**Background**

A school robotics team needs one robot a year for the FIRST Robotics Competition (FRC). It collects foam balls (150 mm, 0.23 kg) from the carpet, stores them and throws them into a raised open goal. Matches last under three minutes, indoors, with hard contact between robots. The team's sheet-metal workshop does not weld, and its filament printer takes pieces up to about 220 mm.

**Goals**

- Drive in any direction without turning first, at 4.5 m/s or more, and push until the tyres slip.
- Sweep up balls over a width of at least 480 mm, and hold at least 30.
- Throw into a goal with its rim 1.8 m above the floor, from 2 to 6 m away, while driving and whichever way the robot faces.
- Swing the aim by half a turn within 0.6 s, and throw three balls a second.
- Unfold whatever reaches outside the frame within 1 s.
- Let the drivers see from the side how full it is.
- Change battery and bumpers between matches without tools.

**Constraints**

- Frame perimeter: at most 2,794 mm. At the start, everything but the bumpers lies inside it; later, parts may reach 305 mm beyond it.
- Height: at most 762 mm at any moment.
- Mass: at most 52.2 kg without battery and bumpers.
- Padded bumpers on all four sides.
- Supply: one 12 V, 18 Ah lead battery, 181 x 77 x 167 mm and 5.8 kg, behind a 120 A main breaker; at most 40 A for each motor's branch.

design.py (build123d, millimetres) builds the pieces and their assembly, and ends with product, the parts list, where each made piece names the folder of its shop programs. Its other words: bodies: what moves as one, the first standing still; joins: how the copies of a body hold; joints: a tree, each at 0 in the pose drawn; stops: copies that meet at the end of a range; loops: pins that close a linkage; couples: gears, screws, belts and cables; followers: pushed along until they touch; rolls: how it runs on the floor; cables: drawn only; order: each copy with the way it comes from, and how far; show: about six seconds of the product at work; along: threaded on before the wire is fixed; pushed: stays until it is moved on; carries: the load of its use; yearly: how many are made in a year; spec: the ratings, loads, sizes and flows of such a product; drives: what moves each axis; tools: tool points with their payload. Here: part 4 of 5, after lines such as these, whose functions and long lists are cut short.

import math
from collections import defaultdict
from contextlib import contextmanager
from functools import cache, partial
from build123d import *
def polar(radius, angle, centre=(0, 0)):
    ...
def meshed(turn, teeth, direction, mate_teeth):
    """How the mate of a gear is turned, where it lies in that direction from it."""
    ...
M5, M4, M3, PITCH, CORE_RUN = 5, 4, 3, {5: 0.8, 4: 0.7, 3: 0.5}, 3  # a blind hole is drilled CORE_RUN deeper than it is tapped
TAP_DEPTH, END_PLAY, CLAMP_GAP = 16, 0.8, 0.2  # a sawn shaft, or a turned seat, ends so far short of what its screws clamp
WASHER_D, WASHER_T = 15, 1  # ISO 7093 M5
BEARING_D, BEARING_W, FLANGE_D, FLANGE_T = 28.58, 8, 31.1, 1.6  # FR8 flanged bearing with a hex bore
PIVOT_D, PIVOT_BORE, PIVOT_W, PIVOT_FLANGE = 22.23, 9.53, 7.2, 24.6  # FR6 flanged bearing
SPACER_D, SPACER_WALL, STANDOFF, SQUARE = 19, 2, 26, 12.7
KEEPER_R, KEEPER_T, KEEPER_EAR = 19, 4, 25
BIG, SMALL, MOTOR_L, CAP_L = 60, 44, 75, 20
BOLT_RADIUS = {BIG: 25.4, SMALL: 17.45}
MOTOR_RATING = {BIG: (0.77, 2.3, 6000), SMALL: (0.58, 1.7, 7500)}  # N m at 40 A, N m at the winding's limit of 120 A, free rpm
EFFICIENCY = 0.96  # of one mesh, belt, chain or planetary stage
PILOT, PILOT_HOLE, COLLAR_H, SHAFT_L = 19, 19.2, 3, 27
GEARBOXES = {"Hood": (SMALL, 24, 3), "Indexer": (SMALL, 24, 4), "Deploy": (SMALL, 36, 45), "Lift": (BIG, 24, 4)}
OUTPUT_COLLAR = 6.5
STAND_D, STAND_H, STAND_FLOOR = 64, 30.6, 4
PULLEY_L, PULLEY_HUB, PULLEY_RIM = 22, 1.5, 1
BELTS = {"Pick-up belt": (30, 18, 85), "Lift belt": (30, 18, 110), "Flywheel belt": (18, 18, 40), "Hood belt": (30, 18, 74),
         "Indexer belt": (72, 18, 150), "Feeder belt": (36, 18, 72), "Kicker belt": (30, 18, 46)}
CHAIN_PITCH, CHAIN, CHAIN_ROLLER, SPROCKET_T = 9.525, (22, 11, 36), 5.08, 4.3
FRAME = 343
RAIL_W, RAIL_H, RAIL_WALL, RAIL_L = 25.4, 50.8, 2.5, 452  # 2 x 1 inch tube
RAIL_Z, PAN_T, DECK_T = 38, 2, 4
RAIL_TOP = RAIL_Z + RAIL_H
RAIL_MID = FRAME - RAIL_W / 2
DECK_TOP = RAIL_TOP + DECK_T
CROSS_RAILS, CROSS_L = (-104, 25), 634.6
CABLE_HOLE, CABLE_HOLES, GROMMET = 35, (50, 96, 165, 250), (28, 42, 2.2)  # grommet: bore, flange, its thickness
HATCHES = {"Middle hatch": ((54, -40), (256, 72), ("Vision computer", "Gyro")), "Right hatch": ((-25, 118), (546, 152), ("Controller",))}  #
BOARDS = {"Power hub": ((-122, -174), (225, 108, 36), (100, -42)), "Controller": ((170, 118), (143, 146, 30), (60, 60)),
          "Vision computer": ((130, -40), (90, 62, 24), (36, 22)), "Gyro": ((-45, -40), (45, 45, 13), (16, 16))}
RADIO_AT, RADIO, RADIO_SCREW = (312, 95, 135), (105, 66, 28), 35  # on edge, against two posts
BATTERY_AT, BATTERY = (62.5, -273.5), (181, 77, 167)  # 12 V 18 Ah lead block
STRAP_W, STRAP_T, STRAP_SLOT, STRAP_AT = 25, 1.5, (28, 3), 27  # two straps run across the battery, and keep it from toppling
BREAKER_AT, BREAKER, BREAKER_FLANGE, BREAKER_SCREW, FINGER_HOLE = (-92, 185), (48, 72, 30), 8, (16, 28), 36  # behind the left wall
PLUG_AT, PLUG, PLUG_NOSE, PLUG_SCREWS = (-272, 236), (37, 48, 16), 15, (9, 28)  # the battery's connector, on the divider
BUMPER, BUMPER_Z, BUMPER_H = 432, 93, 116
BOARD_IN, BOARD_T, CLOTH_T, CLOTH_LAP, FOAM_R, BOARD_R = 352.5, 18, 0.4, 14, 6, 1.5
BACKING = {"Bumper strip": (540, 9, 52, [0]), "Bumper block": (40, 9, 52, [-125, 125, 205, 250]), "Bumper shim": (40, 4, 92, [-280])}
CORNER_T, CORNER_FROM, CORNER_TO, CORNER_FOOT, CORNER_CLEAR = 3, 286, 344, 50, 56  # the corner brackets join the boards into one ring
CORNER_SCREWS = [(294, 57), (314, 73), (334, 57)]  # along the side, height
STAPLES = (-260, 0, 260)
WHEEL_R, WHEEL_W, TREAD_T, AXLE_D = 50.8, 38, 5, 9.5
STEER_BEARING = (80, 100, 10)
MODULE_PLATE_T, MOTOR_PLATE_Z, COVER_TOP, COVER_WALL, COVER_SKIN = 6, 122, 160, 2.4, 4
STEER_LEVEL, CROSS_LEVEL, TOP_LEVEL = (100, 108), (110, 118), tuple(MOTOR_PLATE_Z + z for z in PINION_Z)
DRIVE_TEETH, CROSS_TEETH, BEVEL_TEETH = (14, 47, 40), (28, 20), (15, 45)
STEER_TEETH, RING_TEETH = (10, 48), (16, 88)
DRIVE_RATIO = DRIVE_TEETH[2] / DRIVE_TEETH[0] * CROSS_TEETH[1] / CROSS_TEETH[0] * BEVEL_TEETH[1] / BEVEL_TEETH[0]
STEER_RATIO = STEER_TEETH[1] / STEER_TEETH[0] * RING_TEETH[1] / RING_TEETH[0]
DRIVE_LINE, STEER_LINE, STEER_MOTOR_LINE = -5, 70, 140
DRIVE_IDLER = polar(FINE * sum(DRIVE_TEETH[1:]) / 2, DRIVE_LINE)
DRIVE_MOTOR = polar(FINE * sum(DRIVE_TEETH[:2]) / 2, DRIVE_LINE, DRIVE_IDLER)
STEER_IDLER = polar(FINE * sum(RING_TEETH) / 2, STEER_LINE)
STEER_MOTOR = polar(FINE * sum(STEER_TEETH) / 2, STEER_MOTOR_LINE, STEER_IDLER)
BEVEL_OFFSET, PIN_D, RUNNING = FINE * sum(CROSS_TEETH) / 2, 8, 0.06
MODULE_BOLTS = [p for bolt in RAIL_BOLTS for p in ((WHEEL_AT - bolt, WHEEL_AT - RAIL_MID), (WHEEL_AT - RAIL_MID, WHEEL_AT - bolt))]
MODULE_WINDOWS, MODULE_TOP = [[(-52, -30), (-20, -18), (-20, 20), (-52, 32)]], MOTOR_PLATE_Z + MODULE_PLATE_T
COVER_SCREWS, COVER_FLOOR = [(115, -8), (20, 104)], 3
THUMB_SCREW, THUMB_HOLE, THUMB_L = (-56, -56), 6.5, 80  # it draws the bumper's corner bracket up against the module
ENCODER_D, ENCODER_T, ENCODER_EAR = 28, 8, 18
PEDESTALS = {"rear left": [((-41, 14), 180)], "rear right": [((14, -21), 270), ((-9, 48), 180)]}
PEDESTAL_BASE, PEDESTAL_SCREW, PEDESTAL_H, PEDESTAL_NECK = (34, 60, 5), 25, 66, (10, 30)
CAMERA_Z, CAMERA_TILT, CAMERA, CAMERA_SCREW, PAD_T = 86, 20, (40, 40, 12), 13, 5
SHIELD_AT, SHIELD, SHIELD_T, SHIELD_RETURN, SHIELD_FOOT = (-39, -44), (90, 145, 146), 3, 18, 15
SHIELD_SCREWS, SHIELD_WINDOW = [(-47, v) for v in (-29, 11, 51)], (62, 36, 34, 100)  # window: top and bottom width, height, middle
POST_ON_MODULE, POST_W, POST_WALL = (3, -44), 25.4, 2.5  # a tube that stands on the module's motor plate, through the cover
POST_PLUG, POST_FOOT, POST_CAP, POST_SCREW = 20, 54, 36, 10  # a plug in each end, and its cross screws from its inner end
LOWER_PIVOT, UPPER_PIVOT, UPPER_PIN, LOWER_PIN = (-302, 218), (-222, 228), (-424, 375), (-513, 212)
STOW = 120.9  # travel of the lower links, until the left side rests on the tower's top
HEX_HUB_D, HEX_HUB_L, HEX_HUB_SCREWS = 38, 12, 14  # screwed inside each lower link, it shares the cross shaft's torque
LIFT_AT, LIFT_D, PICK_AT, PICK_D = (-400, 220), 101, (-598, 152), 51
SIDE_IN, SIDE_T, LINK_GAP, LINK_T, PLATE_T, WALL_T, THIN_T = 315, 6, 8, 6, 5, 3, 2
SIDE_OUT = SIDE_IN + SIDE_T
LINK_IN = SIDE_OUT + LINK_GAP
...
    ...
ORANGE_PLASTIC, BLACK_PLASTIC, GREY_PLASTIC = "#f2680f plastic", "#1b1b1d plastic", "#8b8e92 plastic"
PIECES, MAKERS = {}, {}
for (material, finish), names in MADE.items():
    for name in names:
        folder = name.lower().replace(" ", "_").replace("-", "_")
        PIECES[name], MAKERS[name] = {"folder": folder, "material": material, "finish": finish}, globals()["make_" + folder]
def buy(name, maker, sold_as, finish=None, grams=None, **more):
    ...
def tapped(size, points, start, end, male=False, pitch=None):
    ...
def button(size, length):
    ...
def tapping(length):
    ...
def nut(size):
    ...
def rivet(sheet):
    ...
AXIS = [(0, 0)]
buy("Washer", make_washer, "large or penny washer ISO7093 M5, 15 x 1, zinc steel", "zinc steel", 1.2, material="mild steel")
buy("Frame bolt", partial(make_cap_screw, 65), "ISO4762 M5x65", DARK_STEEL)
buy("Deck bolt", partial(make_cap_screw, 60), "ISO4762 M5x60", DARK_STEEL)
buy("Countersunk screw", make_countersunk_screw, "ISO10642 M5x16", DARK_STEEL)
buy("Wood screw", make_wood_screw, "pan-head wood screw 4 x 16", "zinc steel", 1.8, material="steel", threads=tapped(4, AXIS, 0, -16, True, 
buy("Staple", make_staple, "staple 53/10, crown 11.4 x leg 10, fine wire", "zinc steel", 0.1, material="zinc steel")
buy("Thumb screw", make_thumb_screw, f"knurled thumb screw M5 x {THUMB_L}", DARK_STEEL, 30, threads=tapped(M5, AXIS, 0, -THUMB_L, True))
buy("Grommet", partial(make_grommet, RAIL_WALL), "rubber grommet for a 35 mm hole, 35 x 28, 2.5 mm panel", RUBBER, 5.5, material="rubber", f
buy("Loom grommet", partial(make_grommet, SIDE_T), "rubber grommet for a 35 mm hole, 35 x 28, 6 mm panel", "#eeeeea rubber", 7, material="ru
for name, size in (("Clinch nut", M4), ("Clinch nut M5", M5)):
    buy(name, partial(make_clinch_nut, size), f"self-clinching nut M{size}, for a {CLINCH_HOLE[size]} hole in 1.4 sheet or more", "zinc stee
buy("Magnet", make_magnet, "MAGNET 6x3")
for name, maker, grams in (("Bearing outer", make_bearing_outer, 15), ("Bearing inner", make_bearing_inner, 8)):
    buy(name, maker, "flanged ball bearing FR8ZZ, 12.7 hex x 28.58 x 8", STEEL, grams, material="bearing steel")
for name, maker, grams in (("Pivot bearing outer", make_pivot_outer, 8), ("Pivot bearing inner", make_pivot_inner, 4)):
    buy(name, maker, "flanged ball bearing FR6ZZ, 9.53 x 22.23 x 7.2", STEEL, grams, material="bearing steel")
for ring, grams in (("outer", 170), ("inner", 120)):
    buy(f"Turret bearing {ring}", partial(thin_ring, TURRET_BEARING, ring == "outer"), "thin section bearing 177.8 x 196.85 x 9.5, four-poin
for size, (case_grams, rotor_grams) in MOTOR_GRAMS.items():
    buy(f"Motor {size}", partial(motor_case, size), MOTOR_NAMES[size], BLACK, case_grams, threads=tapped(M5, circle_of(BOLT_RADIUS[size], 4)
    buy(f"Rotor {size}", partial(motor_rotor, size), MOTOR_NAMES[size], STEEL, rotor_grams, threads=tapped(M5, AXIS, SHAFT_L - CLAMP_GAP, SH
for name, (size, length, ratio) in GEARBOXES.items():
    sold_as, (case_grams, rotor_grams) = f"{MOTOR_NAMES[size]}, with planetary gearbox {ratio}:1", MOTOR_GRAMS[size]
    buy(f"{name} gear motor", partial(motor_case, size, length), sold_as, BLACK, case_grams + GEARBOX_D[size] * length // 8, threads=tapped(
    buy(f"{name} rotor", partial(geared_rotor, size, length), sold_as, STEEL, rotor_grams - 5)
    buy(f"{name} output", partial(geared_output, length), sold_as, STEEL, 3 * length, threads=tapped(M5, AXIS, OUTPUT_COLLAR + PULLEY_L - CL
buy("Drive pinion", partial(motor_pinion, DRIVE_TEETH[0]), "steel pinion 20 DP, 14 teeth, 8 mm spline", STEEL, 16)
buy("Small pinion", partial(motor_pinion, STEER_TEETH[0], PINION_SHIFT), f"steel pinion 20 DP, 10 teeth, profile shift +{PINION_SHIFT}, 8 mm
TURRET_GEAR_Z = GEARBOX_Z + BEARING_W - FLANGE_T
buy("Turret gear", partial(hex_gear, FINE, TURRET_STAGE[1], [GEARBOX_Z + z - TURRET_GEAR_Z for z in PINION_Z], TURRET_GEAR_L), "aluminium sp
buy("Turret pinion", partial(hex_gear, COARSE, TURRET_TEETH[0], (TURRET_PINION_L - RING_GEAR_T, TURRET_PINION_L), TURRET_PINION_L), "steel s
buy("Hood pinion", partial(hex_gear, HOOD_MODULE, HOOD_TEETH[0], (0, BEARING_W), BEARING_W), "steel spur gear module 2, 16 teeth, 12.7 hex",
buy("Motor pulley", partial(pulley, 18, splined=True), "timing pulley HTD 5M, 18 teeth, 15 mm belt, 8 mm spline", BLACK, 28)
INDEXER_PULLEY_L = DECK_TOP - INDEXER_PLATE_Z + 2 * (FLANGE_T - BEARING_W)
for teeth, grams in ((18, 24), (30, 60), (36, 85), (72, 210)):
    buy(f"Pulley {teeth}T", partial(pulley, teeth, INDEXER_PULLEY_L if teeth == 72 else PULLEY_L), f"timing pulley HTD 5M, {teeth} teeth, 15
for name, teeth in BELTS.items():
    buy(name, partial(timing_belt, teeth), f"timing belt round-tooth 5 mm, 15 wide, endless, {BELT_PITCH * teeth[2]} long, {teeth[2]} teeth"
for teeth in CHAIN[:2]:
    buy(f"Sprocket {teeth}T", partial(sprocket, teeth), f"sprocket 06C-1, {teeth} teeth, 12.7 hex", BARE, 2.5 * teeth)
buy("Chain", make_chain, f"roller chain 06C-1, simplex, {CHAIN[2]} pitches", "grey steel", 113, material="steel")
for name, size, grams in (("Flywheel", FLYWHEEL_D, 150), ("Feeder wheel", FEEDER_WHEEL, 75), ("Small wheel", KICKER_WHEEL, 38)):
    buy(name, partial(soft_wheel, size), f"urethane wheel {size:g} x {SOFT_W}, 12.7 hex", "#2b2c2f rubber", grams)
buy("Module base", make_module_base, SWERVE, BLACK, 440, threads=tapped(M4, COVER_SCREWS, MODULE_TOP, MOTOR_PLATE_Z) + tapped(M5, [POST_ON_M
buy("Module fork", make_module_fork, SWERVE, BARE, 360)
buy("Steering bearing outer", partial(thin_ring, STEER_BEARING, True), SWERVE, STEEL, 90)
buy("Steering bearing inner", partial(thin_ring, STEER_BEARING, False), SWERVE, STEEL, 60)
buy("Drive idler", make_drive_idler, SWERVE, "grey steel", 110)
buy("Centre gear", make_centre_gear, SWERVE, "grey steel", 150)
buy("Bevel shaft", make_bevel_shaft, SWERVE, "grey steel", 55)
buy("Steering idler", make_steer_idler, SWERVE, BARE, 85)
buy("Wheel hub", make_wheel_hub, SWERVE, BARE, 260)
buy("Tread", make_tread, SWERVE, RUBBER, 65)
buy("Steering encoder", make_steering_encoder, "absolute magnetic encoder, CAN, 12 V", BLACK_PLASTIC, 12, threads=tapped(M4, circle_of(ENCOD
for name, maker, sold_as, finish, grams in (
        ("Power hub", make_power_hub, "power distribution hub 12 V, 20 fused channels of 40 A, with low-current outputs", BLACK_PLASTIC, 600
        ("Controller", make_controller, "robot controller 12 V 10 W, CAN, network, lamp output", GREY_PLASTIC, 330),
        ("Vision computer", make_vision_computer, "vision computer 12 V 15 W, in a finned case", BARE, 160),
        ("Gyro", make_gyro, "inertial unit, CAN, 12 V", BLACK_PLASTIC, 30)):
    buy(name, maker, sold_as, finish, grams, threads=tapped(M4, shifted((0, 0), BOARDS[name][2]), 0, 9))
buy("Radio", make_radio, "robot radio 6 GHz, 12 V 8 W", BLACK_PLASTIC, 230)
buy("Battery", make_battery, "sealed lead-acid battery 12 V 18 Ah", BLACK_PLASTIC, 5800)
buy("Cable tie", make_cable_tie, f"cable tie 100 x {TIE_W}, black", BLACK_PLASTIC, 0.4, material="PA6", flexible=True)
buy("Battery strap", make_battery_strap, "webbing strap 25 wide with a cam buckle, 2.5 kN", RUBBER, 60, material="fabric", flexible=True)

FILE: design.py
for name in ("Battery socket", "Battery plug"):
    buy(name, make_battery_plug, "mating pair of two-pole battery connectors SB50, keyed, 120 A with 6 AWG contacts", "#b3161a plastic", 45)
buy("Main breaker", make_main_breaker, "main switch and thermal circuit breaker 120 A", BLACK_PLASTIC, 130)
buy("Camera", make_camera, "USB camera 5 V 1 W, global shutter", BLACK_PLASTIC, 30, threads=tapped(M4, circle_of(CAMERA_SCREW, 2), 0, 8))
LAMP = "signal lamp 22 mm, LED, 12 V, amber, screw terminals"
buy("Lamp body", make_lamp_body, LAMP, BLACK_PLASTIC, 45, threads=tapped(22, AXIS, 0, -20, True, 1.5) + tapped(LENS_THREAD, AXIS, 21, 14, False, 1.5))
buy("Lamp lens", make_lamp_lens, LAMP, "#ff9410 plastic", 12, threads=tapped(LENS_THREAD, AXIS, 21, 15, True, 1.5))
buy("Lamp nut", make_lamp_nut, "lock ring M22 x 1.5", GREY_PLASTIC, 3, threads=tapped(22, AXIS, 0, 7, False, 1.5))
buy("Light bar", make_light_bar, "light bar 12 V 2 W, with white light-emitting diodes", "#f4ecff plastic", 25, threads=tapped(M4, circle_of(LIGHT_SCREW, 2), 0, 8))
buy("Spring reel", make_spring_reel, "spring reel, constant force 40 N, with 500 mm of steel cord", BLACK_PLASTIC, 140, threads=tapped(M4, circle_of(REEL_SCREW, 2, 90), 0, 9))
buy("Home switch", make_home_switch, "Hall-effect proximity sensor 5 V", BLACK_PLASTIC, 10, threads=tapped(M4, AXIS, 0, -9))


@cache
def shape(piece):
    return MAKERS[piece]()


# ======== Putting it together. Each call places a copy, gives it to a body, and adds a step to the order of assembly

PLACES, BODIES = defaultdict(list), defaultdict(list, frame=[])
ORDER, JOINS, JOINTS, LOOPS, COUPLES, DRIVES, WHEELS = [], [], [], [], [], [], []
BENCH = {"frame": Location(), "body": "frame", "steps": ORDER}
UP, DOWN, LEFT, RIGHT, FRONT, REAR = (0, 0, 1), (0, 0, -1), (0, -1, 0), (0, 1, 0), (-1, 0, 0), (1, 0, 0)
ORIGIN = (0, 0)


def upright(at, z, sign=1, turn=0):
    return Plane((*at, z), x_dir=(*polar(1, turn), 0), z_dir=(0, 0, sign)).location


def across(at, y, sign=-1, turn=0):
    """A place at (x, z) with its own z along y."""
    u, v = polar(1, turn)
    return Plane((at[0], y, at[1]), x_dir=(u, 0, v), z_dir=(0, sign, 0)).location


def along(at, x, sign=1, turn=0):
    """A place at (y, z) with its own z along x."""
    return Plane((x, *at), x_dir=(0, *polar(1, turn)), z_dir=(sign, 0, 0)).location


def point(place):
    return [round(v, 3) for v in (BENCH["frame"] * place).position]


def direction(way):
    return [round(v, 6) for v in Plane(BENCH["frame"] * (way if isinstance(way, Location) else Plane((0, 0, 0), z_dir=way).location)).z_dir]


@contextmanager
def working(**changes):
    before = dict(BENCH)
    BENCH.update(changes)
    yield
    BENCH.update(before)


def on(body=None, frame=Location()):
    return working(body=body or BENCH["body"], frame=BENCH["frame"] * frame)


def step(names, way, travel):
    BENCH["steps"].append({"put": list(names), "from": direction(way), "travel": travel})
    return names


@contextmanager
def group(name, way, travel):
    """What is built aside first, and then comes from that way."""
    steps = []
    with working(steps=steps):
        yield
    BENCH["steps"].append({"group": name, "steps": steps})
    step(["@" + name], way, travel)


def copy(piece, place, body=None):
    PLACES[piece].append(BENCH["frame"] * place)
    name = f"{piece}-{len(PLACES[piece])}"
    BODIES[body or BENCH["body"]].append(name)
    return name


def put(piece, place, way=None, travel=70, body=None):
    return step([copy(piece, place, body)], way or place, travel)[0]


def put_all(piece, places, way=None, travel=70):
    return step([copy(piece, place) for place in places], way or places[0], travel)


def bolt(screw, size, places, grip):
    put_all(screw, places)
    put_all(nut(size), [place * upright(ORIGIN, -grip, -1) for place in places], travel=20)


def hinge(name, place, **more):
    JOINTS.append({"name": name, "type": "hinge", "on": BENCH["body"], "moves": name, "at": point(place), "axis": direction(place), **more})
    return name


def couple(follows, drive, between, **how):
    COUPLES.append({"follows": follows, "drive": drive, "between": between, **how})


def bearing(place, plate, turning, kind="Bearing"):
    outer, _ = step([copy(f"{kind} outer", place), copy(f"{kind} inner", place, turning)], place, 20)
    JOINS.append([outer, plate, "press"])


def locked(screw, shaft):
    JOINS.append([screw, shaft, "glue"])  # threadlocker, which a key breaks again


def shaft_end(shaft, place, body=None):
    """Clamps the stack; the hex carries the torque."""
    put("Washer", place, travel=20, body=body)
    locked(put(button(M5, 12), place * Pos(0, 0, WASHER_T), travel=20, body=body), shaft)


def stack(pieces, place, start, travel):
    """Slides pieces (name, length) onto a shaft, one after the other."""
    names = []
    for piece, length in pieces:
        names.append(put(piece, place * Pos(0, 0, start), travel=travel))
        start += length
    return names


def spaced(name):
    return name, SPACERS[name]


def motor(size, name, place, turned_place):
    """Case and rotor; the rotor has a hinge of its own."""
    return step([copy(f"Motor {size}", place), copy(f"Rotor {size}", turned_place, hinge(name, place))], place * Rot(180, 0, 0), 40)


def gear_motor(name, place, turned_place):
    kind, rotor, output = name.title(), hinge(f"{name} rotor", place), hinge(f"{name} output", place)
    return step([copy(f"{kind} gear motor", place), copy(f"{kind} rotor", place, rotor), copy(f"{kind} output", turned_place, output)], place * Rot(180, 0, 0), 40)


def face_screws(size, place, plate):
    put_all(button(M5, 12), [place * Pos(*at, plate) for at in circle_of(BOLT_RADIUS[size], 2)], travel=20)


def on_rotor(piece, name, place):
    rotor, wheel = BODIES[name][0], put(piece, place, travel=30, body=name)
    locked(put(button(M5, 10), place * Pos(0, 0, SHAFT_L), travel=20, body=name), rotor)
    return wheel


def on_output(piece, name, parts, place):
    """A wheel on a gear motor's hex shaft."""
    wheel = put(piece, place * Pos(0, 0, OUTPUT_COLLAR), travel=30, body=f"{name} output")
    shaft_end(parts[2], place * Pos(0, 0, OUTPUT_COLLAR + PULLEY_L), f"{name} output")
    couple(f"{name} rotor", f"{name} output", parts[1:], ratio=GEARBOXES[name.title()][2], unit=True)
    return wheel


@contextmanager
def stand_motor(name, place, turned_place, plate):
    """The stand shuts the motor's pulley in, so the belt and the driven pulley join it before it is screwed down."""
    with group(f"{name} motor on its stand", place * Rot(180, 0, 0), 40):
        geared = name.title() in GEARBOXES
        parts = gear_motor(name, place, turned_place) if geared else motor(BIG, f"{name} rotor", place, turned_place)
        put("Motor stand", place)
        if geared:
            yield parts, on_output("Pulley 18T", name, parts, turned_place), f"{name} output"
        else:
            yield parts, on_rotor("Motor pulley", f"{name} rotor", turned_place), f"{name} rotor"
    put_all(button(M5, 45), [place * Pos(*at, STAND_H + plate) for at in motor_bolts(BIG, ORIGIN, 0, 3)])


def driver_turn(belt, line):
    """Brings the driving pulley's grooves under the belt's teeth; the driven one is turned away from it."""
    return line + BELTS[belt][2] % 2 * 180 / BELTS[belt][1]


def wind(belt, place, follows, drive, between):
    """The centres are fixed: a belt is laid round its pulleys while one of them is still off its shaft."""
    name = copy(belt, place)
    BENCH["steps"].append({"put": [name], "in_place": "wound"})
    couple(follows, drive, between, belt=name)


def drive(joint, parts, size, ratio, stages, limited=False, **more):
    """A limited driver never gives the winding more than the rated current."""
    rated, peak, rpm = MOTOR_RATING[size]
    gain = ratio * EFFICIENCY**stages
    DRIVES.append({"joint": joint, "by": list(parts[:2]), "rated": round(rated * gain, 2), "peak": round((rated if limited else peak) * gain, 2), "speed": round(6 * rpm / ratio), **more})


def belt_ratio(belt):
    return BELTS[belt][0] / BELTS[belt][1]


def build_frame():
    under = RAIL_Z - PAN_T
    pan = put("Belly pan", upright(ORIGIN, under))
    JOINS.extend([name, pan, "press"] for name in put_all("Clinch nut", [upright(at, RAIL_Z) for screws in HATCH_SCREWS.values() for at in screws], travel=20))
    put_all("Rail", [Rot(0, 0, side) * Pos(0, RAIL_MID, RAIL_Z + RAIL_H / 2) for side in SIDES])
    put_all("Cross rail", [Pos(0, y, RAIL_Z + RAIL_H / 2) for y in CROSS_RAILS])
    put_all(rivet(PAN_T), [upright(at, under, -1) for at in PAN_RIVETS], travel=20)
    put_all("Crush sleeve", [upright(at, RAIL_Z + RAIL_WALL) for at in FRAME_BOLTS + TOWER_BOLTS + DECK_BOLTS])
    for sign in (-1, 1):
        put_all("Grommet", [across((x, RAIL_Z + RAIL_H / 2), y + sign * RAIL_W / 2, sign) for y in CROSS_RAILS for x in CABLE_HOLES], travel=20)
    put("Power hub", upright(BOARDS["Power hub"][0], RAIL_Z))
    put("Spring reel", upright(REEL_AT, RAIL_Z))
    put_all(button(M4, 8), [upright(at, under, -1) for at in BOARD_SCREWS["Power hub"] + REEL_SCREWS], travel=20)
    put_all("Battery cradle", [upright(polar(BATTERY[0] / 2, turn, BATTERY_AT), RAIL_Z, 1, turn) for turn in (0, 180)])
    put_all(tapping(13), [upright(at, under, -1) for at in CRADLE_SCREWS], travel=20)


def build_hatches():
    under = RAIL_Z - PAN_T
    for name, (_, _, boards) in HATCHES.items():
        with group(name.lower(), DOWN, 50):
            put(name, upright(ORIGIN, under - PAN_T))
            for board in boards:
                put(board, upright(BOARDS[board][0], under))
                put_all(button(M4, 8), [upright(at, under - PAN_T, -1) for at in BOARD_SCREWS[board]], travel=20)
        put_all(button(M4, 6), [upright(at, under - PAN_T, -1) for at in HATCH_SCREWS[name]], travel=20)


def build_battery():
    """It goes in over the left rail; with the bumper on, it is tilted as well."""
    place = upright(BATTERY_AT, RAIL_Z)
    BENCH["steps"].append({"put": [copy("Battery", place)], "path": [[0, 0, RAIL_H + 8], [0, -2 * BATTERY[1], 0]]})
    BENCH["steps"].append({"put": [copy("Battery strap", place * Pos(x, 0, 0)) for x in both_ways([STRAP_AT])], "in_place": "threaded"})


def build_module(corner, turn):
    steer, wheel, bevel, centre, idler, steer_idler, drive_rotor, steer_rotor = (f"{corner} {part}" for part in (
        "steer", "wheel", "bevel shaft", "centre gear", "drive idler", "steering idler", "drive rotor", "steering rotor"))
    idler_turn, steer_turn = meshed(0, DRIVE_TEETH[2], DRIVE_LINE, DRIVE_TEETH[1]), meshed(0, RING_TEETH[1], STEER_LINE, RING_TEETH[0])
    with group(f"{corner} module", UP, 170):
        hinge(steer, upright(ORIGIN, RAIL_TOP + STEER_BEARING[2] / 2))
        kit = {"base": copy("Module base", Location()), "outer": copy("Steering bearing outer", Pos(0, 0, RAIL_TOP)),
               "idler": copy("Drive idler", upright(DRIVE_IDLER, 0, 1, idler_turn), hinge(idler, upright(DRIVE_IDLER, TOP_LEVEL[0]))),
               "steering idler": copy("Steering idler", upright(STEER_IDLER, 0, 1, steer_turn), hinge(steer_idler, upright(STEER_IDLER, STEER_LEVEL[1])))}
        with on(steer, Rot(0, 0, -turn)):
            axle, offset = across((0, WHEEL_R), 0, 1), (0, BEVEL_OFFSET)
            kit |= {"fork": copy("Module fork", Location()), "inner": copy("Steering bearing inner", Pos(0, 0, RAIL_TOP)),
                    "centre": copy("Centre gear", Location(), hinge(centre, upright(ORIGIN, MOTOR_PLATE_Z))),
                    "bevel": copy("Bevel shaft", upright(offset, 0, 1, meshed(0, CROSS_TEETH[0], 90, CROSS_TEETH[1])), hinge(bevel, upright(offset, STEER_LEVEL[0]))),
                    "hub": copy("Wheel hub", axle, hinge(wheel, axle)), "tread": copy("Tread", axle, wheel)}
        step(kit.values(), UP, 70)
        motors, pinions = {}, {}
        for name, size, at, line, piece, pinion_turn in (
                (drive_rotor, BIG, DRIVE_MOTOR, DRIVE_LINE, "Drive pinion", meshed(idler_turn, DRIVE_TEETH[1], DRIVE_LINE, DRIVE_TEETH[0])),
                (steer_rotor, SMALL, STEER_MOTOR, STEER_MOTOR_LINE, "Small pinion", meshed(steer_turn, STEER_TEETH[1], STEER_MOTOR_LINE, STEER_TEETH[0]))):
            place, turned_place = upright(at, MOTOR_PLATE_Z, 1, line + 90), upright(at, MOTOR_PLATE_Z, 1, pinion_turn)
            motors[name] = motor(size, name, place, turned_place)
            face_screws(size, place, MODULE_PLATE_T)
            pinions[name] = on_rotor(piece, name, turned_place)
    bolt("Frame bolt", M5, [upright(at, RAIL_TOP + MODULE_PLATE_T) for at in MODULE_BOLTS], MODULE_PLATE_T + RAIL_H + PAN_T)
    couple(steer_idler, steer, [kit["steering idler"], kit["fork"]], ratio=-RING_TEETH[1] / RING_TEETH[0])
    couple(steer_rotor, steer_idler, [pinions[steer_rotor], kit["steering idler"]], ratio=-STEER_TEETH[1] / STEER_TEETH[0])
    couple(bevel, wheel, [kit["bevel"], kit["hub"]], ratio=-BEVEL_TEETH[1] / BEVEL_TEETH[0], unit=True)
    couple(centre, bevel, [kit["centre"], kit["bevel"]], ratio=-CROSS_TEETH[1] / CROSS_TEETH[0])
    couple(idler, centre, [kit["idler"], kit["centre"]], ratio=-DRIVE_TEETH[2] / DRIVE_TEETH[1], unit=True)  # steering turns this mesh too
    couple(drive_rotor, idler, [pinions[drive_rotor], kit["idler"]], ratio=-DRIVE_TEETH[1] / DRIVE_TEETH[0])
    drive(steer, motors[steer_rotor], SMALL, STEER_RATIO, 2)
    drive(wheel, motors[drive_rotor], BIG, DRIVE_RATIO, 4, **{"with": steer})
    WHEELS.append([wheel, kit["tread"]])


def build_cover(corner):
    under, foot = COVER_TOP - COVER_SKIN, COVER_TOP + PEDESTAL_BASE[2]
    with group(f"{corner} cover", UP, 60):
        put("Module cover", Pos(0, 0, MODULE_TOP))
        put("Steering encoder", Pos(0, 0, under - ENCODER_T), DOWN)
        put_all(button(M4, 10), [upright(at, COVER_TOP) for at in circle_of(ENCODER_EAR, 2)], travel=20)
        for number, (at, turn) in enumerate(PEDESTALS.get(corner, []), 1):
            with group(f"{corner} camera {number}", UP, 70), on(frame=upright(at, COVER_TOP, 1, turn)):
                put("Camera pedestal", Location())
                put("Camera", CAMERA_PLACE.location)
                put_all(button(M4, 10), [CAMERA_PLACE.location * upright(screw, -PAD_T, -1) for screw in circle_of(CAMERA_SCREW, 2)], travel=20)
            bolt(button(M4, 16), M4, [upright(screw, foot) for screw in circle_of(PEDESTAL_SCREW, 2, turn + 90, at)], foot - under)
        if corner == "rear right":
            put("Camera shield", upright(SHIELD_AT, COVER_TOP), travel=150)
            bolt(button(M4, 16), M4, [upright(at, foot) for at in SHIELD_SCREWS], foot - under)
    put_all(button(M4, 8), [upright(at, MODULE_TOP + COVER_FLOOR) for at in COVER_SCREWS], travel=45)
    put("Thumb screw", upright(THUMB_SCREW, COVER_TOP), travel=THUMB_L + 5)
    if corner == "rear left":
        build_post()


def build_post():
    def cross_screws(z):
        for sign in (-1, 1):
            put(button(M4, 8), across((POST_ON_MODULE[0], z), POST_ON_MODULE[1] + sign * POST_W / 2, sign), travel=10)

    put("Post foot", upright(POST_ON_MODULE, MODULE_TOP, 1, 90))
    put("Deck bolt", upright(POST_ON_MODULE, MODULE_TOP + POST_FOOT))
    with group("corner post", UP, 70):
        put("Corner post", upright(POST_ON_MODULE, MODULE_TOP))
        put("Post cap", upright(POST_ON_MODULE, TOWER_TOP - POST_CAP, 1, 90))
        cross_screws(POST_SCREW_Z[1])
    cross_screws(POST_SCREW_Z[0])


def build_indexer(deck):
    turn, motor_turn = INDEXER_LINE + 180, driver_turn("Indexer belt", INDEXER_LINE)
    axis = upright(ROTOR_AT, 0, 1, turn)
    hinge("indexer", axis * Pos(0, 0, RAIL_TOP))
    bearing(axis * Pos(0, 0, DECK_TOP), deck, "indexer")
    place, turned_place = upright(INDEXER_MOTOR, DECK_TOP, -1, INDEXER_LINE + 90), upright(INDEXER_MOTOR, DECK_TOP, -1, motor_turn)
    parts = gear_motor("indexer", place, turned_place)
    face_screws(SMALL, place, DECK_T)
    driver = on_output("Pulley 18T", "indexer", parts, turned_place)
    shaft = put("Indexer shaft", axis * Pos(0, 0, INDEXER_FOOT + END_PLAY / 2), body="indexer")
    foot = INDEXER_FOOT + BEARING_W
    driven = put("Pulley 72T", axis * Pos(0, 0, foot), DOWN, body="indexer")
    wind("Indexer belt", upright(ROTOR_AT, foot + INDEXER_PULLEY_L / 2, 1, INDEXER_LINE), "indexer output", "indexer", [driver, driven])
    drive("indexer", parts, SMALL, belt_ratio("Indexer belt") * GEARBOXES["Indexer"][2], 2)
    put_all("Standoff", [upright(at, RAIL_TOP, -1) for at in INDEXER_POSTS])
    put_all(button(M5, 12), [upright(at, DECK_TOP) for at in INDEXER_POSTS], travel=20)
    plate = put("Indexer plate", upright(ORIGIN, INDEXER_PLATE_Z), DOWN)
    put_all(button(M5, 12), [upright(at, INDEXER_PLATE_Z, -1) for at in INDEXER_POSTS], travel=20)
    bearing(upright(ROTOR_AT, INDEXER_PLATE_Z, -1, turn), plate, "indexer")
    with on("indexer", axis):
        shaft_end(shaft, upright(ORIGIN, INDEXER_FOOT, -1))
        put("Rotor spacer", Pos(0, 0, DECK_TOP + FLANGE_T), travel=300)
        with group("rotor", UP, 300):
            put("Rotor cone", Pos(0, 0, ROTOR_Z + WALL_T))
            put("Rotor disc", Pos(0, 0, ROTOR_Z), DOWN)
            put_all(tapping(13), [upright(at, ROTOR_Z, -1) for at in circle_of(CONE_SCREWS, CONE_RIBS)], travel=20)
        for k in range(PADDLES):
            stack([spaced("Paddle spacer"), ("Paddle", PADDLE_T)], Rot(0, 0, 60 * k), ROTOR_Z + WALL_T + CONE_H + k * (PADDLE_GAP + PADDLE_T), 200)
        shaft_end(shaft, Pos(0, 0, INDEXER_TOP))
    put_all("Ring post", [upright(at, DECK_TOP, 1, angle) for angle, at in RING_POST_AT.items()])
    put_all("Rear post", [upright(at, DECK_TOP) for at in REAR_POST_AT])
    put_all("Floor post", [upright(at, DECK_TOP) for at in FLOOR_POST_AT])
    put_all(button(M5, 16), [upright(at, RAIL_TOP, -1) for at in (*RING_POST_AT.values(), *REAR_POST_AT, *FLOOR_POST_AT)], travel=20)
    put("Indexer wall", upright(ROTOR_AT, DECK_TOP), travel=300)
    for angle in WALL_POSTS:
        put(button(M4, 10), upright(ROTOR_AT, WALL_SCREW_Z, 1, angle) * along(ORIGIN, RING_R[0] - THIN_T, -1), travel=20)


def build_tower():
    turns = {"feeder": FEEDER_LINE + 180, "kicker": driver_turn("Kicker belt", KICKER_LINE)}
    axes = {"feeder": FEEDER_AT, "kicker": KICKER_AT}

    def shaft(name, sign=1):
        return along(axes[name], TURRET_AT[0], sign, turns[name])

    def side(piece, sign):
        inner = TURRET_AT[0] + sign * TOWER_GAP / 2
        plate = put(piece, along(ORIGIN, inner + min(sign, 0) * PLATE_T))
        put_all("Tower bar", [upright((TOWER_BAR_X[sign > 0], TOWER_BAR_Y), z, 1, 90) for z in (DECK_TOP + BAR_H / 2, TOWER_TOP - BAR_H / 2)], (sign, 0, 0))
        put_all(button(M5, 16), [along(at, inner, -sign) for at in TOWER_BAR_SCREWS], travel=20)
        for name in axes:
            bearing(shaft(name, sign) * Pos(0, 0, TOWER_GAP / 2 + PLATE_T), plate, name)

    def fasten(sign):
        outer = TURRET_AT[0] + sign * (TOWER_GAP / 2 + PLATE_T)
        put_all(button(M5, 16), [along(at, outer, sign) for at in TOWER_TIES], travel=20)
        put_all(tapping(16), [along(at, outer, sign) for at in RAMP_SCREWS], travel=20)

    side("Tower front", -1)
    put_all("Tower tie", [along(at, TOWER_X[0]) for at in TOWER_TIES])
    put("Feeder ramp", along(ORIGIN, TOWER_X[0]))
    fasten(-1)
    wheel, bars = ("Feeder wheel", SOFT_W), {}
    for name, pieces in (("feeder", [spaced("Feeder spacer"), wheel, spaced("Wheel spacer"), wheel, spaced("Feeder spacer")]),
                         ("kicker", [spaced("Kicker spacer"), ("Small wheel", SOFT_W), spaced("Kicker spacer")])):
        with on(hinge(name, shaft(name))):
            bars[name] = put("Feeder shaft", shaft(name) * Pos(0, 0, END_PLAY / 2 - FEEDER_BEARING))
            shaft_end(bars[name], shaft(name, -1) * Pos(0, 0, FEEDER_BEARING))
            stack(pieces, shaft(name), BEARING_W - FEEDER_BEARING, 240)
    back, first = TOWER_X[1] + PLATE_T, TURRET_AT[0] + FEEDER_BEARING + PULLEY_L / 2
    with group("tower rear", REAR, 70):
        side("Tower rear", 1)
        put("Tower bar", upright(FOOT_BARS[2], DECK_TOP + BAR_H / 2, 1, 90), REAR)
        put_all(button(M5, 16), [along(at, TOWER_X[1], -1) for at in THIRD_BAR_SCREWS], travel=20)
        place, turned_place = (along(FEEDER_MOTOR, back + STAND_H, -1, turn) for turn in (FEEDER_LINE + 180, driver_turn("Feeder belt", FEEDER_LINE)))
        with stand_motor("feeder", place, turned_place, PLATE_T) as (parts, driver, rotor):
            driven = put("Pulley 36T", shaft("feeder") * Pos(0, 0, FEEDER_BEARING), body="feeder")
            wind("Feeder belt", along(FEEDER_AT, first, 1, FEEDER_LINE), rotor, "feeder", [driver, driven])
    fasten(1)
    put("Pulley spacer", shaft("kicker") * Pos(0, 0, FEEDER_BEARING), body="kicker")
    with group("kicker belt", REAR, 60):
        pulleys = [put(piece, shaft(name) * Pos(0, 0, FEEDER_BEARING + PULLEY_L), body=name) for name, piece in (("kicker", "Pulley 18T"), ("feeder", "Pulley 30T"))]
        wind("Kicker belt", along(FEEDER_AT, first + PULLEY_L, 1, KICKER_LINE), "kicker", "feeder", pulleys)
    for name in axes:
        shaft_end(bars[name], shaft(name) * Pos(0, 0, FEEDER_BEARING + 2 * PULLEY_L), name)
    drive("feeder", parts, BIG, belt_ratio("Feeder belt"), 1)
    put("Belt cover", along(ORIGIN, back))
    put_all(button(M4, 8), [along(at, back + COVER_FLOOR) for at in BELT_COVER_LEGS])
    put("Tower side", across(ORIGIN, TOWER_LEFT))
    put_all(button(M4, 10), [across(at, TOWER_LEFT - WALL_T) for at in SIDE_PLATE_SCREWS], travel=20)

def build_deck():
    """The ring and the radio come after the rivets that they hide."""
    with group("deck", UP, 300):
        deck = put("Deck", upright(ORIGIN, RAIL_TOP))
        JOINS.extend([name, deck, "press"] for name in put_all("Clinch nut M5", [upright(at, DECK_TOP) for at in DECK_BOLTS], travel=20))
        build_indexer(deck)
        with group("tower", UP, 300):
            build_tower()
        put_all(button(M5, 16), [upright(at, RAIL_TOP, -1) for at in TOWER_FOOT_SCREWS], travel=20)
        put_all("Radio post", [upright(at, DECK_TOP) for at in RADIO_POSTS])
        put_all(button(M5, 16), [upright(at, RAIL_TOP, -1) for at in RADIO_POSTS], travel=20)
    for screw, points in (("Frame bolt", TOWER_BOLTS), ("Deck bolt", DECK_BOLTS)):
        put_all(screw, [upright(at, RAIL_Z - PAN_T, -1) for at in points])
    put_all(rivet(DECK_T), [upright(at, DECK_TOP) for at in DECK_HOLES], travel=20)
    put("Indexer ring", upright(ORIGIN, RING_Z), travel=200)
    put_all(button(M5, 12), [upright(at, RING_Z + WALL_T) for at in RING_POST_AT.values()], travel=20)
    put("Radio", along(RADIO_AT[1:], RADIO_AT[0]))
    put_all(button(M4, 35), [along((y, RADIO_AT[2]), RADIO_AT[0] + RADIO[2]) for _, y in RADIO_POSTS])


def build_turret():
    turn = meshed(AIM, TURRET_TEETH[1], TURRET_LINE, TURRET_TEETH[0])
    shaft = upright(TURRET_PINION, 0, 1, turn)
    hinge("turret", upright(TURRET_AT, BEARING_TOP - TURRET_BEARING[2] / 2), range=list(TURRET_RANGE))
    hinge("turret shaft", shaft * Pos(0, 0, TOWER_TOP))
    with group("tower top", UP, 150):
        top = put("Tower top", upright(ORIGIN, TOWER_TOP))
        bearing(shaft * Pos(0, 0, TOP_Z), top, "turret shaft")
        put_all("Light bar", [upright(at, TOP_Z, 1, light_turn) for at, light_turn in LIGHTS])
        put_all(button(M4, 12), [upright(at, TOWER_TOP, -1) for at in LIGHT_SCREWS], travel=20)
        put("Fairlead", upright(FAIRLEAD_AT, TOP_Z, 1, FAIRLEAD_LINE))
        put_all(tapping(16), [upright(at, TOWER_TOP, -1) for at in FAIRLEAD_SCREWS], travel=20)
        for posts, z, sign in ((SENSOR_POSTS, TOP_Z, 1), (GEARBOX_POSTS, TOWER_TOP, -1)):
            put_all("Standoff", [upright(at, z, sign) for at in posts])
            put_all(button(M5, 16), [upright(at, z - sign * TOP_T, -sign) for at in posts], travel=20)
        with on("turret shaft"):
            bar = put("Turret shaft", shaft * Pos(0, 0, GEARBOX_Z - FLANGE_T + END_PLAY / 2))
            wheel = put("Turret gear", shaft * Pos(0, 0, TURRET_GEAR_Z), DOWN)
        with group("turret gearbox", DOWN, 50):
            plate = put("Gearbox plate", upright(ORIGIN, GEARBOX_Z))
            bearing(upright(TURRET_PINION, GEARBOX_Z, -1, turn), plate, "turret shaft")
            place = upright(TURRET_MOTOR, GEARBOX_Z, 1, TURRET_LINE + 90)
            turned_place = upright(TURRET_MOTOR, GEARBOX_Z, 1, meshed(turn, TURRET_STAGE[1], TURRET_LINE, TURRET_STAGE[0]))
            parts = motor(SMALL, "turret rotor", place, turned_place)
            face_screws(SMALL, place, PLATE_T)
            driver = on_rotor("Small pinion", "turret rotor", turned_place)
        put_all(button(M5, 12), [upright(at, GEARBOX_Z, -1) for at in GEARBOX_POSTS], travel=20)
        with on("turret shaft"):
            shaft_end(bar, upright(TURRET_PINION, GEARBOX_Z - FLANGE_T, -1))
            pinion = put("Turret pinion", shaft * Pos(0, 0, TOP_Z + FLANGE_T))
            shaft_end(bar, shaft * Pos(0, 0, TOP_Z + FLANGE_T + TURRET_PINION_L))
    put_all("Countersunk screw", [upright(at, TOP_Z) for at in TOWER_TOP_SCREWS], travel=20)
    put_all(button(M5, 16), [upright(at, TOP_Z) for at in (*REAR_POST_AT, POST_AT)], travel=20)
    put("Turret hub", upright(TURRET_AT, TOP_Z))
    with group("ring gear", UP, 40), on("turret", TURRET):
        ring = put("Ring gear", Pos(0, 0, RING_GEAR_Z))
        seat = Pos(0, 0, BEARING_TOP - TURRET_BEARING[2])
        step([copy("Turret bearing outer", seat), copy("Turret bearing inner", seat, "frame")], UP, 30)
        put("Loom flange", Pos(0, 0, RING_GEAR_Z + RING_GEAR_T))
    put("Inner clamp", upright(TURRET_AT, BEARING_TOP))
    put_all(button(M4, 30), [upright(at, BEARING_TOP + INNER_CLAMP_T) for at in circle_of(HUB_SCREWS, 6, 0, TURRET_AT)])
    with group("home switch", UP, 40):
        put("Sensor plate", upright(ORIGIN, TOP_Z + STANDOFF))
        put("Home switch", upright(SENSOR_AT, TOP_Z + STANDOFF, 1, SENSOR_LINE), DOWN)
        put(button(M4, 10), upright(SENSOR_AT, TOP_Z + STANDOFF + WALL_T))
    put_all(button(M5, 12), [upright(at, TOP_Z + STANDOFF + WALL_T) for at in SENSOR_POSTS], travel=20)
    couple("turret shaft", "turret", [pinion, ring], ratio=-TURRET_TEETH[1] / TURRET_TEETH[0])
    couple("turret rotor", "turret shaft", [driver, wheel], ratio=-TURRET_STAGE[1] / TURRET_STAGE[0])
    drive("turret", parts, SMALL, TURRET_TEETH[1] / TURRET_TEETH[0] * TURRET_STAGE[1] / TURRET_STAGE[0], 2)
    with on("turret", TURRET):
        put("Outer clamp", Pos(0, 0, BEARING_TOP))
        put("Stop ring", upright(ORIGIN, DISC_Z - STOP_PLAY - STOP_RING_T, 1, NOTCH_LINE), body=hinge("stop ring", Pos(0, 0, DISC_Z - STOP_RING_T / 2), range=[-KEY_TRAVEL, KEY_TRAVEL]))
        plate = put("Turret plate", Pos(0, 0, DISC_Z))
        put_all(button(M5, 30), [upright(at, DISC_TOP) for at in RING_SCREWS], travel=35)
        JOINS.append([put("Magnet", upright(polar(MAGNET_AT, 180), DISC_Z)), plate, "glue"])
        put("Ball guide", across(ORIGIN, 0), UP)
        put_all(button(M4, 20), [upright(at, DISC_TOP + GUIDE_FLOOR) for at in GUIDE_SCREWS], travel=45)
        with group("shooter", UP, 200):
            build_shooter()
        put_all(button(M5, 25), [upright(at, DISC_TOP + BAR_H) for at in CHEEK_BAR_SCREWS], travel=30)


def build_take_up():
    put("Loom saddle", SADDLE, travel=20)
    put_all(button(M4, 20), [along((REAR_POSTS[1], z), SADDLE_AT[0] - GUTTER_W / 2 + SADDLE_WEB) for z in SADDLE_SCREW_Z], travel=25)
    JOINTS.append({"name": "loom shoe", "type": "slide", "on": "frame", "moves": "loom shoe", "at": point(SHOE * Pos(0, -LOOM_BEND, 0)), "axis": direction(SHOE_WAY),
                   "range": list(SHOE_RANGE), "slack": True})
    put("Loom shoe", SHOE, (1, 0, 0.5), 100, "loom shoe")


def keep(piece, place, ears, screw):
    put(piece, place, travel=20)
    put_all(screw, [place * Pos(*at, KEEPER_T) for at in circle_of(KEEPER_EAR, ears)], travel=20)


def build_shooter():
    """In the turret's coordinates, from the right cheek (-y) to the left one."""
    sides, outside = {-1: "right", 1: "left"}, CHEEK_IN + PLATE_T
    flywheel, pinion = (partial(across, at, turn=turn) for at, turn in ((FLYWHEEL_AT, SHOOTER_LINE + 180), (HOOD_PINION, HOOD_PINION_TURN)))
    hinge("flywheel", flywheel(0, 1))
    hinge("hood pinion", pinion(0, 1))
    hinge("hood", flywheel(0, 1), range=list(HOOD_RANGE))
    motors, drivers, racks = {}, {}, {}

    def cheek(sign):
        plate = put("Cheek", across(ORIGIN, sign * CHEEK_IN + max(sign, 0) * PLATE_T))
        put("Cheek bar", Pos(CHEEK_BAR_AT, sign * (CHEEK_IN - SQUARE / 2), DISC_TOP + BAR_H / 2), (0, -sign, 0))
        put_all(button(M4, 16), [across(at, sign * outside, sign) for at in CHEEK_SCREWS], travel=20)
        bearing(flywheel(sign * outside, sign), plate, "flywheel")
        bearing(pinion(sign * outside, sign), plate, "hood pinion")
        keep("Teardrop keeper", across(HOOD_PINION, sign * outside, sign, CHEEK_KEEPER), 1, button(M4, 8))
        name = f"{sides[sign]} flywheel rotor"
        place, turned_place = (across(SHOOTER_MOTOR, sign * CHEEK_IN, sign, turn) for turn in (SHOOTER_BOLTS, driver_turn("Flywheel belt", SHOOTER_LINE)))
        motors[sign] = motor(BIG, name, place, turned_place)
        face_screws(BIG, place, PLATE_T)
        drivers[sign] = on_rotor("Motor pulley", name, turned_place)

    def hood_plate(sign):
        racks[sign] = put("Hood plate", across(ORIGIN, sign * HOOD_IN + max(sign, 0) * PLATE_T), (0, sign, 0))
        face = sign * (HOOD_IN + PLATE_T)
        put_all(tapping(16), [across(at, face, sign) for at in HOOD_RAMP_SCREWS], travel=20)
        put(button(M5, 16), across(HOOD_TIE, face, sign))
        bearing(flywheel(face, sign), racks[sign], "flywheel")
        bearing(across(HOOD_ROLLER, face, sign), racks[sign], "hood roller")
        keep("Teardrop keeper", across(HOOD_ROLLER, face, sign, HOOD_KEEPER), 1, button(M4, 8))
        shaft_end(roller_shaft, across(HOOD_ROLLER, sign * HOOD_BEARING, sign), "hood roller")

    cheek(-1)
    face = HOOD_MOTOR_T + STANDOFF - CHEEK_IN
    put_all("Standoff", [across(at, -CHEEK_IN, 1) for at in HOOD_MOTOR_POSTS])
    put_all(button(M5, 12), [across(at, -outside) for at in HOOD_MOTOR_POSTS], travel=20)
    with group("hood motor", RIGHT, 40):
        put("Hood motor plate", across(ORIGIN, face))
        place, turned_place = (across(HOOD_MOTOR, face, -1, turn) for turn in (HOOD_MOTOR_LINE + 90, driver_turn("Hood belt", HOOD_MOTOR_LINE)))
        hood_motor = gear_motor("hood", place, turned_place)
        face_screws(SMALL, place, HOOD_MOTOR_T)
        hood_driver = on_output("Pulley 18T", "hood", hood_motor, turned_place)
    put_all(button(M5, 12), [across(at, face, 1) for at in HOOD_MOTOR_POSTS], travel=20)
    with on("flywheel"):
        flywheel_shaft = put("Flywheel shaft", flywheel(END_PLAY / 2 - CHEEK_BEARING - PULLEY_L, 1))
        put("Cheek spacer", flywheel(BEARING_W - CHEEK_BEARING, 1), travel=300)
    with on("hood pinion"):
        pinion_shaft = put("Hood pinion shaft", pinion(END_PLAY / 2 - CHEEK_BEARING, 1))
        shaft_end(pinion_shaft, pinion(-CHEEK_BEARING, -1))
        toothed = ("Hood pinion", BEARING_W)
        hood_driven, _, hood_pinion = stack([("Pulley 30T", PULLEY_L), spaced("Hood pulley spacer"), toothed], pinion(0, 1), BEARING_W - CHEEK_BEARING, 300)
    wind("Hood belt", across(HOOD_PINION, face - OUTPUT_COLLAR - PULLEY_L / 2, -1, HOOD_MOTOR_LINE), "hood output", "hood pinion", [hood_driver, hood_driven])
    with group("hood", RIGHT, 300), on("hood"):
        put("Hood ramp", across(ORIGIN, 0))
        hinge("hood roller", across(HOOD_ROLLER, 0, 1))  # an idler: the balls turn it
        with on("hood roller"):
            with group("hood roller", (-1, 0, 0.5), 60):
                roller_shaft = put("Hood roller shaft", across(HOOD_ROLLER, END_PLAY / 2 - HOOD_BEARING, 1))
                for sign in sides:
                    put("Small wheel", across(HOOD_ROLLER, 0, sign), travel=100)
            for sign in sides:
                put("Hood roller spacer", across(HOOD_ROLLER, sign * SOFT_W, sign))
        put("Hood tie", across(HOOD_TIE, -HOOD_IN, 1))
        hood_plate(-1)
    with on("flywheel"):
        half = [spaced("Flywheel spacer"), ("Inertia disc", INERTIA_DISC[1]), ("Flywheel", SOFT_W)]
        stack(half + half[::-1], flywheel(0, 1), BEARING_W - HOOD_BEARING, 300)
    with on("hood"):
        hood_plate(1)
    put("Cheek spacer", flywheel(HOOD_BEARING, 1), travel=100, body="flywheel")
    with on("hood pinion"):
        stack([spaced("Pinion spacer"), toothed, spaced("Cheek spacer")], pinion(0, 1), BEARING_W - HOOD_BEARING, 300)
    with group("left cheek", RIGHT, 100):
        cheek(1)
    shaft_end(pinion_shaft, pinion(CHEEK_BEARING, 1), "hood pinion")
    for sign, side in sides.items():
        driven = put("Pulley 18T", flywheel(sign * CHEEK_BEARING, sign), body="flywheel")
        shaft_end(flywheel_shaft, flywheel(sign * (CHEEK_BEARING + PULLEY_L), sign), "flywheel")
        wind("Flywheel belt", across(FLYWHEEL_AT, sign * (CHEEK_BEARING + PULLEY_L / 2), sign, SHOOTER_LINE), f"{side} flywheel rotor", "flywheel", [drivers[sign], driven])
        drive("flywheel", motors[sign], BIG, belt_ratio("Flywheel belt"), 1)
    put("Guard", along((0, GUARD_TOP), GUARD_AT))
    for sign in sides:
        put_all(button(M4, 8), [across(at, sign * (outside + THIN_T), sign) for at in GUARD_SCREWS], travel=20)
    couple("hood pinion", "hood", [hood_pinion, racks[-1]], ratio=-HOOD_TEETH[1] / HOOD_TEETH[0])
    drive("hood", hood_motor, SMALL, HOOD_TEETH[1] / HOOD_TEETH[0] * belt_ratio("Hood belt") * GEARBOXES["Hood"][2], 3)


def build_breaker():
    """Its button lies behind the finger hole in the left wall."""
    screws, back = shifted(BREAKER_AT, BREAKER_SCREW), STANDOFF + BREAKER_FLANGE - FRAME
    put_all("Standoff", [across(at, -FRAME, 1) for at in screws])
    put_all(button(M5, 10), [across(at, -FRAME - WALL_T) for at in screws], travel=20)
    put("Main breaker", across(BREAKER_AT, back), RIGHT)
    put_all(button(M5, 16), [across(at, back, 1) for at in screws], travel=20)


def build_hopper():
    with group("hopper floor", UP, 350):
        put("Hopper floor", FLOOR_PLACE)
        put("Corner block", FLOOR_BLOCK_PLACE * across((0, -BLOCK / 2), 0, 1, 90), FLOOR_BLOCK_PLACE * Rot(180, 0, 0))
        put_all(tapping(13), [FLOOR_BLOCK_PLACE * Pos(0, y, FLOOR_T) for y in both_ways(BLOCK_HOLES[:1])], travel=20)
        put("Chain cover", FLOOR_PLACE * Pos(CHAIN_AT.X, CHAIN_AT.Y, FLOOR_T))
        bolt(button(M4, 12), M4, [FLOOR_PLACE * upright(at, FLOOR_T + CHAIN_EAR_T) for at in CHAIN_COVER_SCREWS], FLOOR_T + CHAIN_EAR_T)
        put("Divider", along(ORIGIN, DIVIDER_X))
        put_all(tapping(13), [along(at, DIVIDER_X + WALL_T) for at in DIVIDER_FLOOR_HOLES], travel=20)
        put_all("Corner block", [upright((DIVIDER_X + WALL_T + BLOCK / 2, BLOCK / 2 - FRAME), z) for z in DIVIDER_BLOCKS], REAR)
        put_all(tapping(13), [along(at, DIVIDER_X, -1) for at in DIVIDER_HOLES], travel=20)
        socket = along(PLUG_AT, DIVIDER_X + WALL_T)
        plug = socket * Pos(0, 2 * PLUG[1] - PLUG_NOSE, PLUG[2]) * Rot(180, 0, 0)
        step([copy("Battery socket", socket), copy("Battery plug", plug)], REAR, 30)  # the plug comes with the battery, and its contacts' springs hold it
        bolt(button(M3, 25), M3, [along(at, DIVIDER_X, -1) for at in PLUG_HOLES], WALL_T + PLUG[2])
    put_all(button(M4, 12), [FLOOR_PLACE * upright(in_flat(spot, FLOOR_PLACE), FLOOR_T) for spot in FLOOR_SCREWS], travel=20)
    for piece, end, sign in (("Left wall", LEFT_WALL_END, -1), ("Right wall", RIGHT_WALL_END, 1)):
        with group(piece.lower(), (0, sign, 0), 70):
            put(piece, across(ORIGIN, sign * FRAME + max(sign, 0) * WALL_T), (0, sign, 0))
            if sign < 0:
                build_breaker()
        put_all(rivet(WALL_T), [across(at, sign * (FRAME + WALL_T), sign) for at in wall_rivets(end)], travel=20)
    put_all(tapping(13), [across(at, -FRAME - WALL_T) for at in LEFT_BLOCK_HOLES], travel=20)
    rear = along(ORIGIN, REAR_X - THIN_T)
    with group("rear wall", UP, 350):
        put("Rear wall", rear)
        with on(frame=rear * flap(REAR_FOLDS, THIN_T) * Pos(REAR_TIP - LAMP_ALONG, LAMP_Z, THIN_T)):
            put("Lamp bracket", Location())
            bolt(button(M4, 16), M4, [Pos(0, z - LAMP_Z, LAMP_BRACKET[2]) for z in LAMP_SCREW_Z], LAMP_BRACKET[2] + THIN_T)
            lamp = across((0, LAMP_OUT), 0, 1)
            step([copy("Lamp body", lamp), copy("Lamp lens", lamp)], lamp, 60)
            put("Lamp nut", lamp * upright(ORIGIN, -LAMP_BRACKET[2], -1), travel=45)
    put_all(button(M4, 10), [along((y, REAR_SCREW_Z[0]), REAR_X - THIN_T, -1) for y in REAR_POSTS], travel=20)
    put("Ring shield", along((0, RING_SHIELD_TOP), REAR_X - THIN_T - FLOOR_T), UP, 150)
    put_all(button(M4, 16), [along((y, REAR_SCREW_Z[1]), REAR_X - THIN_T - FLOOR_T, -1) for y in REAR_POSTS], travel=20)
    with on(frame=across((REAR_CORNER[0] - GUSSET_SETBACK, REAR_Z[0]), REAR_CORNER[1], 1, 180)):
        put("Wall gusset", Location())
        bolt(button(M4, 12), M4, [upright(at, THIN_T) for at in GUSSET_HOLES], THIN_T + WALL_T)
        bolt(button(M4, 12), M4, [flap(GUSSET_FOLDS, THIN_T) * upright((-s, z), THIN_T) for s, z in GUSSET_HOLES], 2 * THIN_T)


def build_bumper():
    """One ring, lifted round the frame from below and drawn up by the four thumb screws; it is changed with the intake stowed."""
    with group("bumper", DOWN, 170):
        for side in SIDES:
            with on(frame=Rot(0, 0, side)), group(f"bumper {side}", RIGHT, 60):
                middle = Pos(0, 0, BUMPER_Z)
                board = put("Bumper board", middle)
                JOINS.append([put("Bumper foam", middle, RIGHT), board, "glue"])
                put("Bumper cloth", middle, REAR, 2 * BUMPER)  # it is wrapped round foam and board, not slid on
                put_all("Staple", [across((x, BUMPER_Z + z), BOARD_IN - CLOTH_T) for x in STAPLES for z in both_ways([(BUMPER_H - CLOTH_LAP) / 2])], travel=20)
                for piece in ["Bumper strip"] if side % 180 else ["Bumper block", "Bumper shim"]:
                    _, _, z, places = BACKING[piece]
                    JOINS.extend([pad, board, "glue"] for pad in put_all(piece, [Pos(-x if side else x, BOARD_IN, z) for x in places], LEFT, 20))
        for side in SIDES:
            with on(frame=Rot(0, 0, side)):
                with group(f"bumper corner {side}", (-1, -1, 0), 40):
                    bracket = put("Bumper bracket", Pos(0, 0, RAIL_TOP - CORNER_T))
                    JOINS.append([put("Clinch nut M5", upright(CORNER_NUT, RAIL_TOP - CORNER_T, -1), travel=20), bracket, "press"])
                for place in (partial(across, y=BOARD_IN - CORNER_T), partial(along, x=BOARD_IN - CORNER_T, sign=-1)):
                    put_all("Wood screw", [place(at) for at in CORNER_SCREWS], travel=20)


def build_deploy_drive():
    """The gear motor and the middle bearing of the cross shaft, on the left cross rail."""
    hinge("intake", across(LOWER_PIVOT, 0, 1), range=[0, STOW], after={"turret": TURRET_RANGE[1]})  # the shooter is parked facing the rear
    with group("deploy drive", LEFT, 40):
        plate = put("Deploy plate", across(ORIGIN, DEPLOY_Y))
        bearing(across(LOWER_PIVOT, DEPLOY_Y - PLATE_T, -1, LINK_TURN), plate, "intake")
        place, turned_place = (across(DEPLOY_MOTOR, DEPLOY_Y, -1, turn) for turn in (DEPLOY_LINE + 90, DEPLOY_LINE))
        parts = gear_motor("deploy", place, turned_place)
        face_screws(SMALL, place, PLATE_T)
        driver = on_output(f"Sprocket {CHAIN[1]}T", "deploy", parts, turned_place)
    put_all(rivet(PLATE_T), [across(at, DEPLOY_Y - PLATE_T) for at in DEPLOY_HOLES], travel=20)
    drive("intake", parts, SMALL, CHAIN[0] / CHAIN[1] * GEARBOXES["Deploy"][2], 3, limited=True)
    return driver


def build_links(driver):
    shaft, link_out = partial(across, LOWER_PIVOT, turn=LINK_TURN), LINK_IN + LINK_T
    with on("intake"):
        bar = put("Cross shaft", shaft(CROSS_BEARING - END_PLAY / 2), travel=500)
        driven, _ = stack([(f"Sprocket {CHAIN[0]}T", PULLEY_L), spaced("Left cross spacer")], shaft(DEPLOY_BEARING), 0, 240)
        put("Right cross spacer", shaft(DEPLOY_BEARING + BEARING_W, 1), travel=480)
    wind("Chain", across(LOWER_PIVOT, DEPLOY_BEARING - PULLEY_L / 2, -1, DEPLOY_LINE), "deploy output", "intake", [driver, driven])
    for sign, side in ((-1, "left"), (1, "right")):
        def link(piece, eye, partner):
            plate = put(piece, across(ORIGIN, sign * LINK_IN + max(sign, 0) * LINK_T), (0, sign, 0))
            bearing(across(eye, sign * link_out, sign), plate, partner, "Pivot bearing")
            put("Pivot pin", across(eye, sign * SIDE_OUT, sign), (0, -sign, 0), 20, partner)
            return plate

        with on("intake"):
            put("Link hub", shaft(sign * (LINK_IN - HEX_HUB_L), sign))
            link("Lower link", LOWER_PIN, "carriage")
            put_all(button(M4, 16), [across(at, sign * link_out, sign) for at in circle_of(HEX_HUB_SCREWS, 4, LINK_TURN + 45, LOWER_PIVOT)], travel=20)
            put("Link spacer", shaft(sign * link_out, sign))
        with group(f"{side} bracket", (0, sign, 0), 40):
            bracket = put("Intake bracket", across(ORIGIN, sign * FRAME + max(sign, 0) * PLATE_T))
            bearing(shaft(sign * (FRAME + PLATE_T), sign), bracket, "intake")
            put("Pivot pin", across(UPPER_PIVOT, sign * FRAME, -sign))
            arm = hinge(f"{side} arm", across(UPPER_PIVOT, sign * (LINK_IN + LINK_T / 2), 1))
            with group(f"{side} arm", (0, -sign, 0), 20), on(arm):
                plate = link("Upper arm", UPPER_PIN, "carriage")
                bearing(across(UPPER_PIVOT, sign * LINK_IN, -sign), plate, "frame", "Pivot bearing")
                ties = [copy("Cable tie", across(on_arm(s, 0), sign * (LINK_IN + LINK_T / 2), -1, ARM_EDGE) * Rot(0, 90, 0)) for s in ARM_TIES]
                BENCH["steps"].append({"put": ties, "in_place": "tied"})
                JOINS.extend([tie, plate, "tie"] for tie in ties)
            pin_bolt(across(UPPER_PIVOT, sign * (LINK_IN - FLANGE_T), -sign), PLATE_T)
        put_all(rivet(PLATE_T), [across(at, sign * (FRAME + PLATE_T), sign) for at in BRACKET_HOLES], travel=20)
        shaft_end(bar, shaft(sign * CROSS_BEARING, sign), "intake")
        LOOPS.append({"between": [arm, "carriage"], "at": point(across(UPPER_PIN, sign * (LINK_IN + LINK_T / 2))), "axis": list(RIGHT)})


def pin_bolt(place, plate):
    """Clamps a bearing's inner ring and its pin to a plate."""
    back = place * upright(ORIGIN, -PIVOT_W - PIN_SHOULDER - plate, -1)
    put("Washer", place, travel=20)
    put(button(M5, 30), place * Pos(0, 0, WASHER_T), travel=40)
    put("Washer", back, travel=40)
    put(nut(M5), back * Pos(0, 0, WASHER_T), travel=40)


def build_roller(kind, size):
    """About its own z."""
    tube = put(f"{kind} tube", Location())
    if size == PICK_D:
        JOINS.append([put("Pick-up bush", Location(), travel=TUBE_L / 2 + PLUG_L), tube, "glue"])
    JOINS.append([put(f"{kind} sleeve", Location(), travel=TUBE_L), tube, "glue"])  # blown up with air and slid on over wet polyurethane adhesive
    for sign in (-1, 1):
        put(f"{kind} plug", upright(ORIGIN, sign * ROLLER_END, -sign), (0, 0, sign))
    for sign in (-1, 1):
        put_all(tapping(13), [across((0, z), sign * (size / 2 - SLEEVE_T), sign) for z in both_ways([TUBE_L / 2 - PLUG_SCREW])], travel=20)
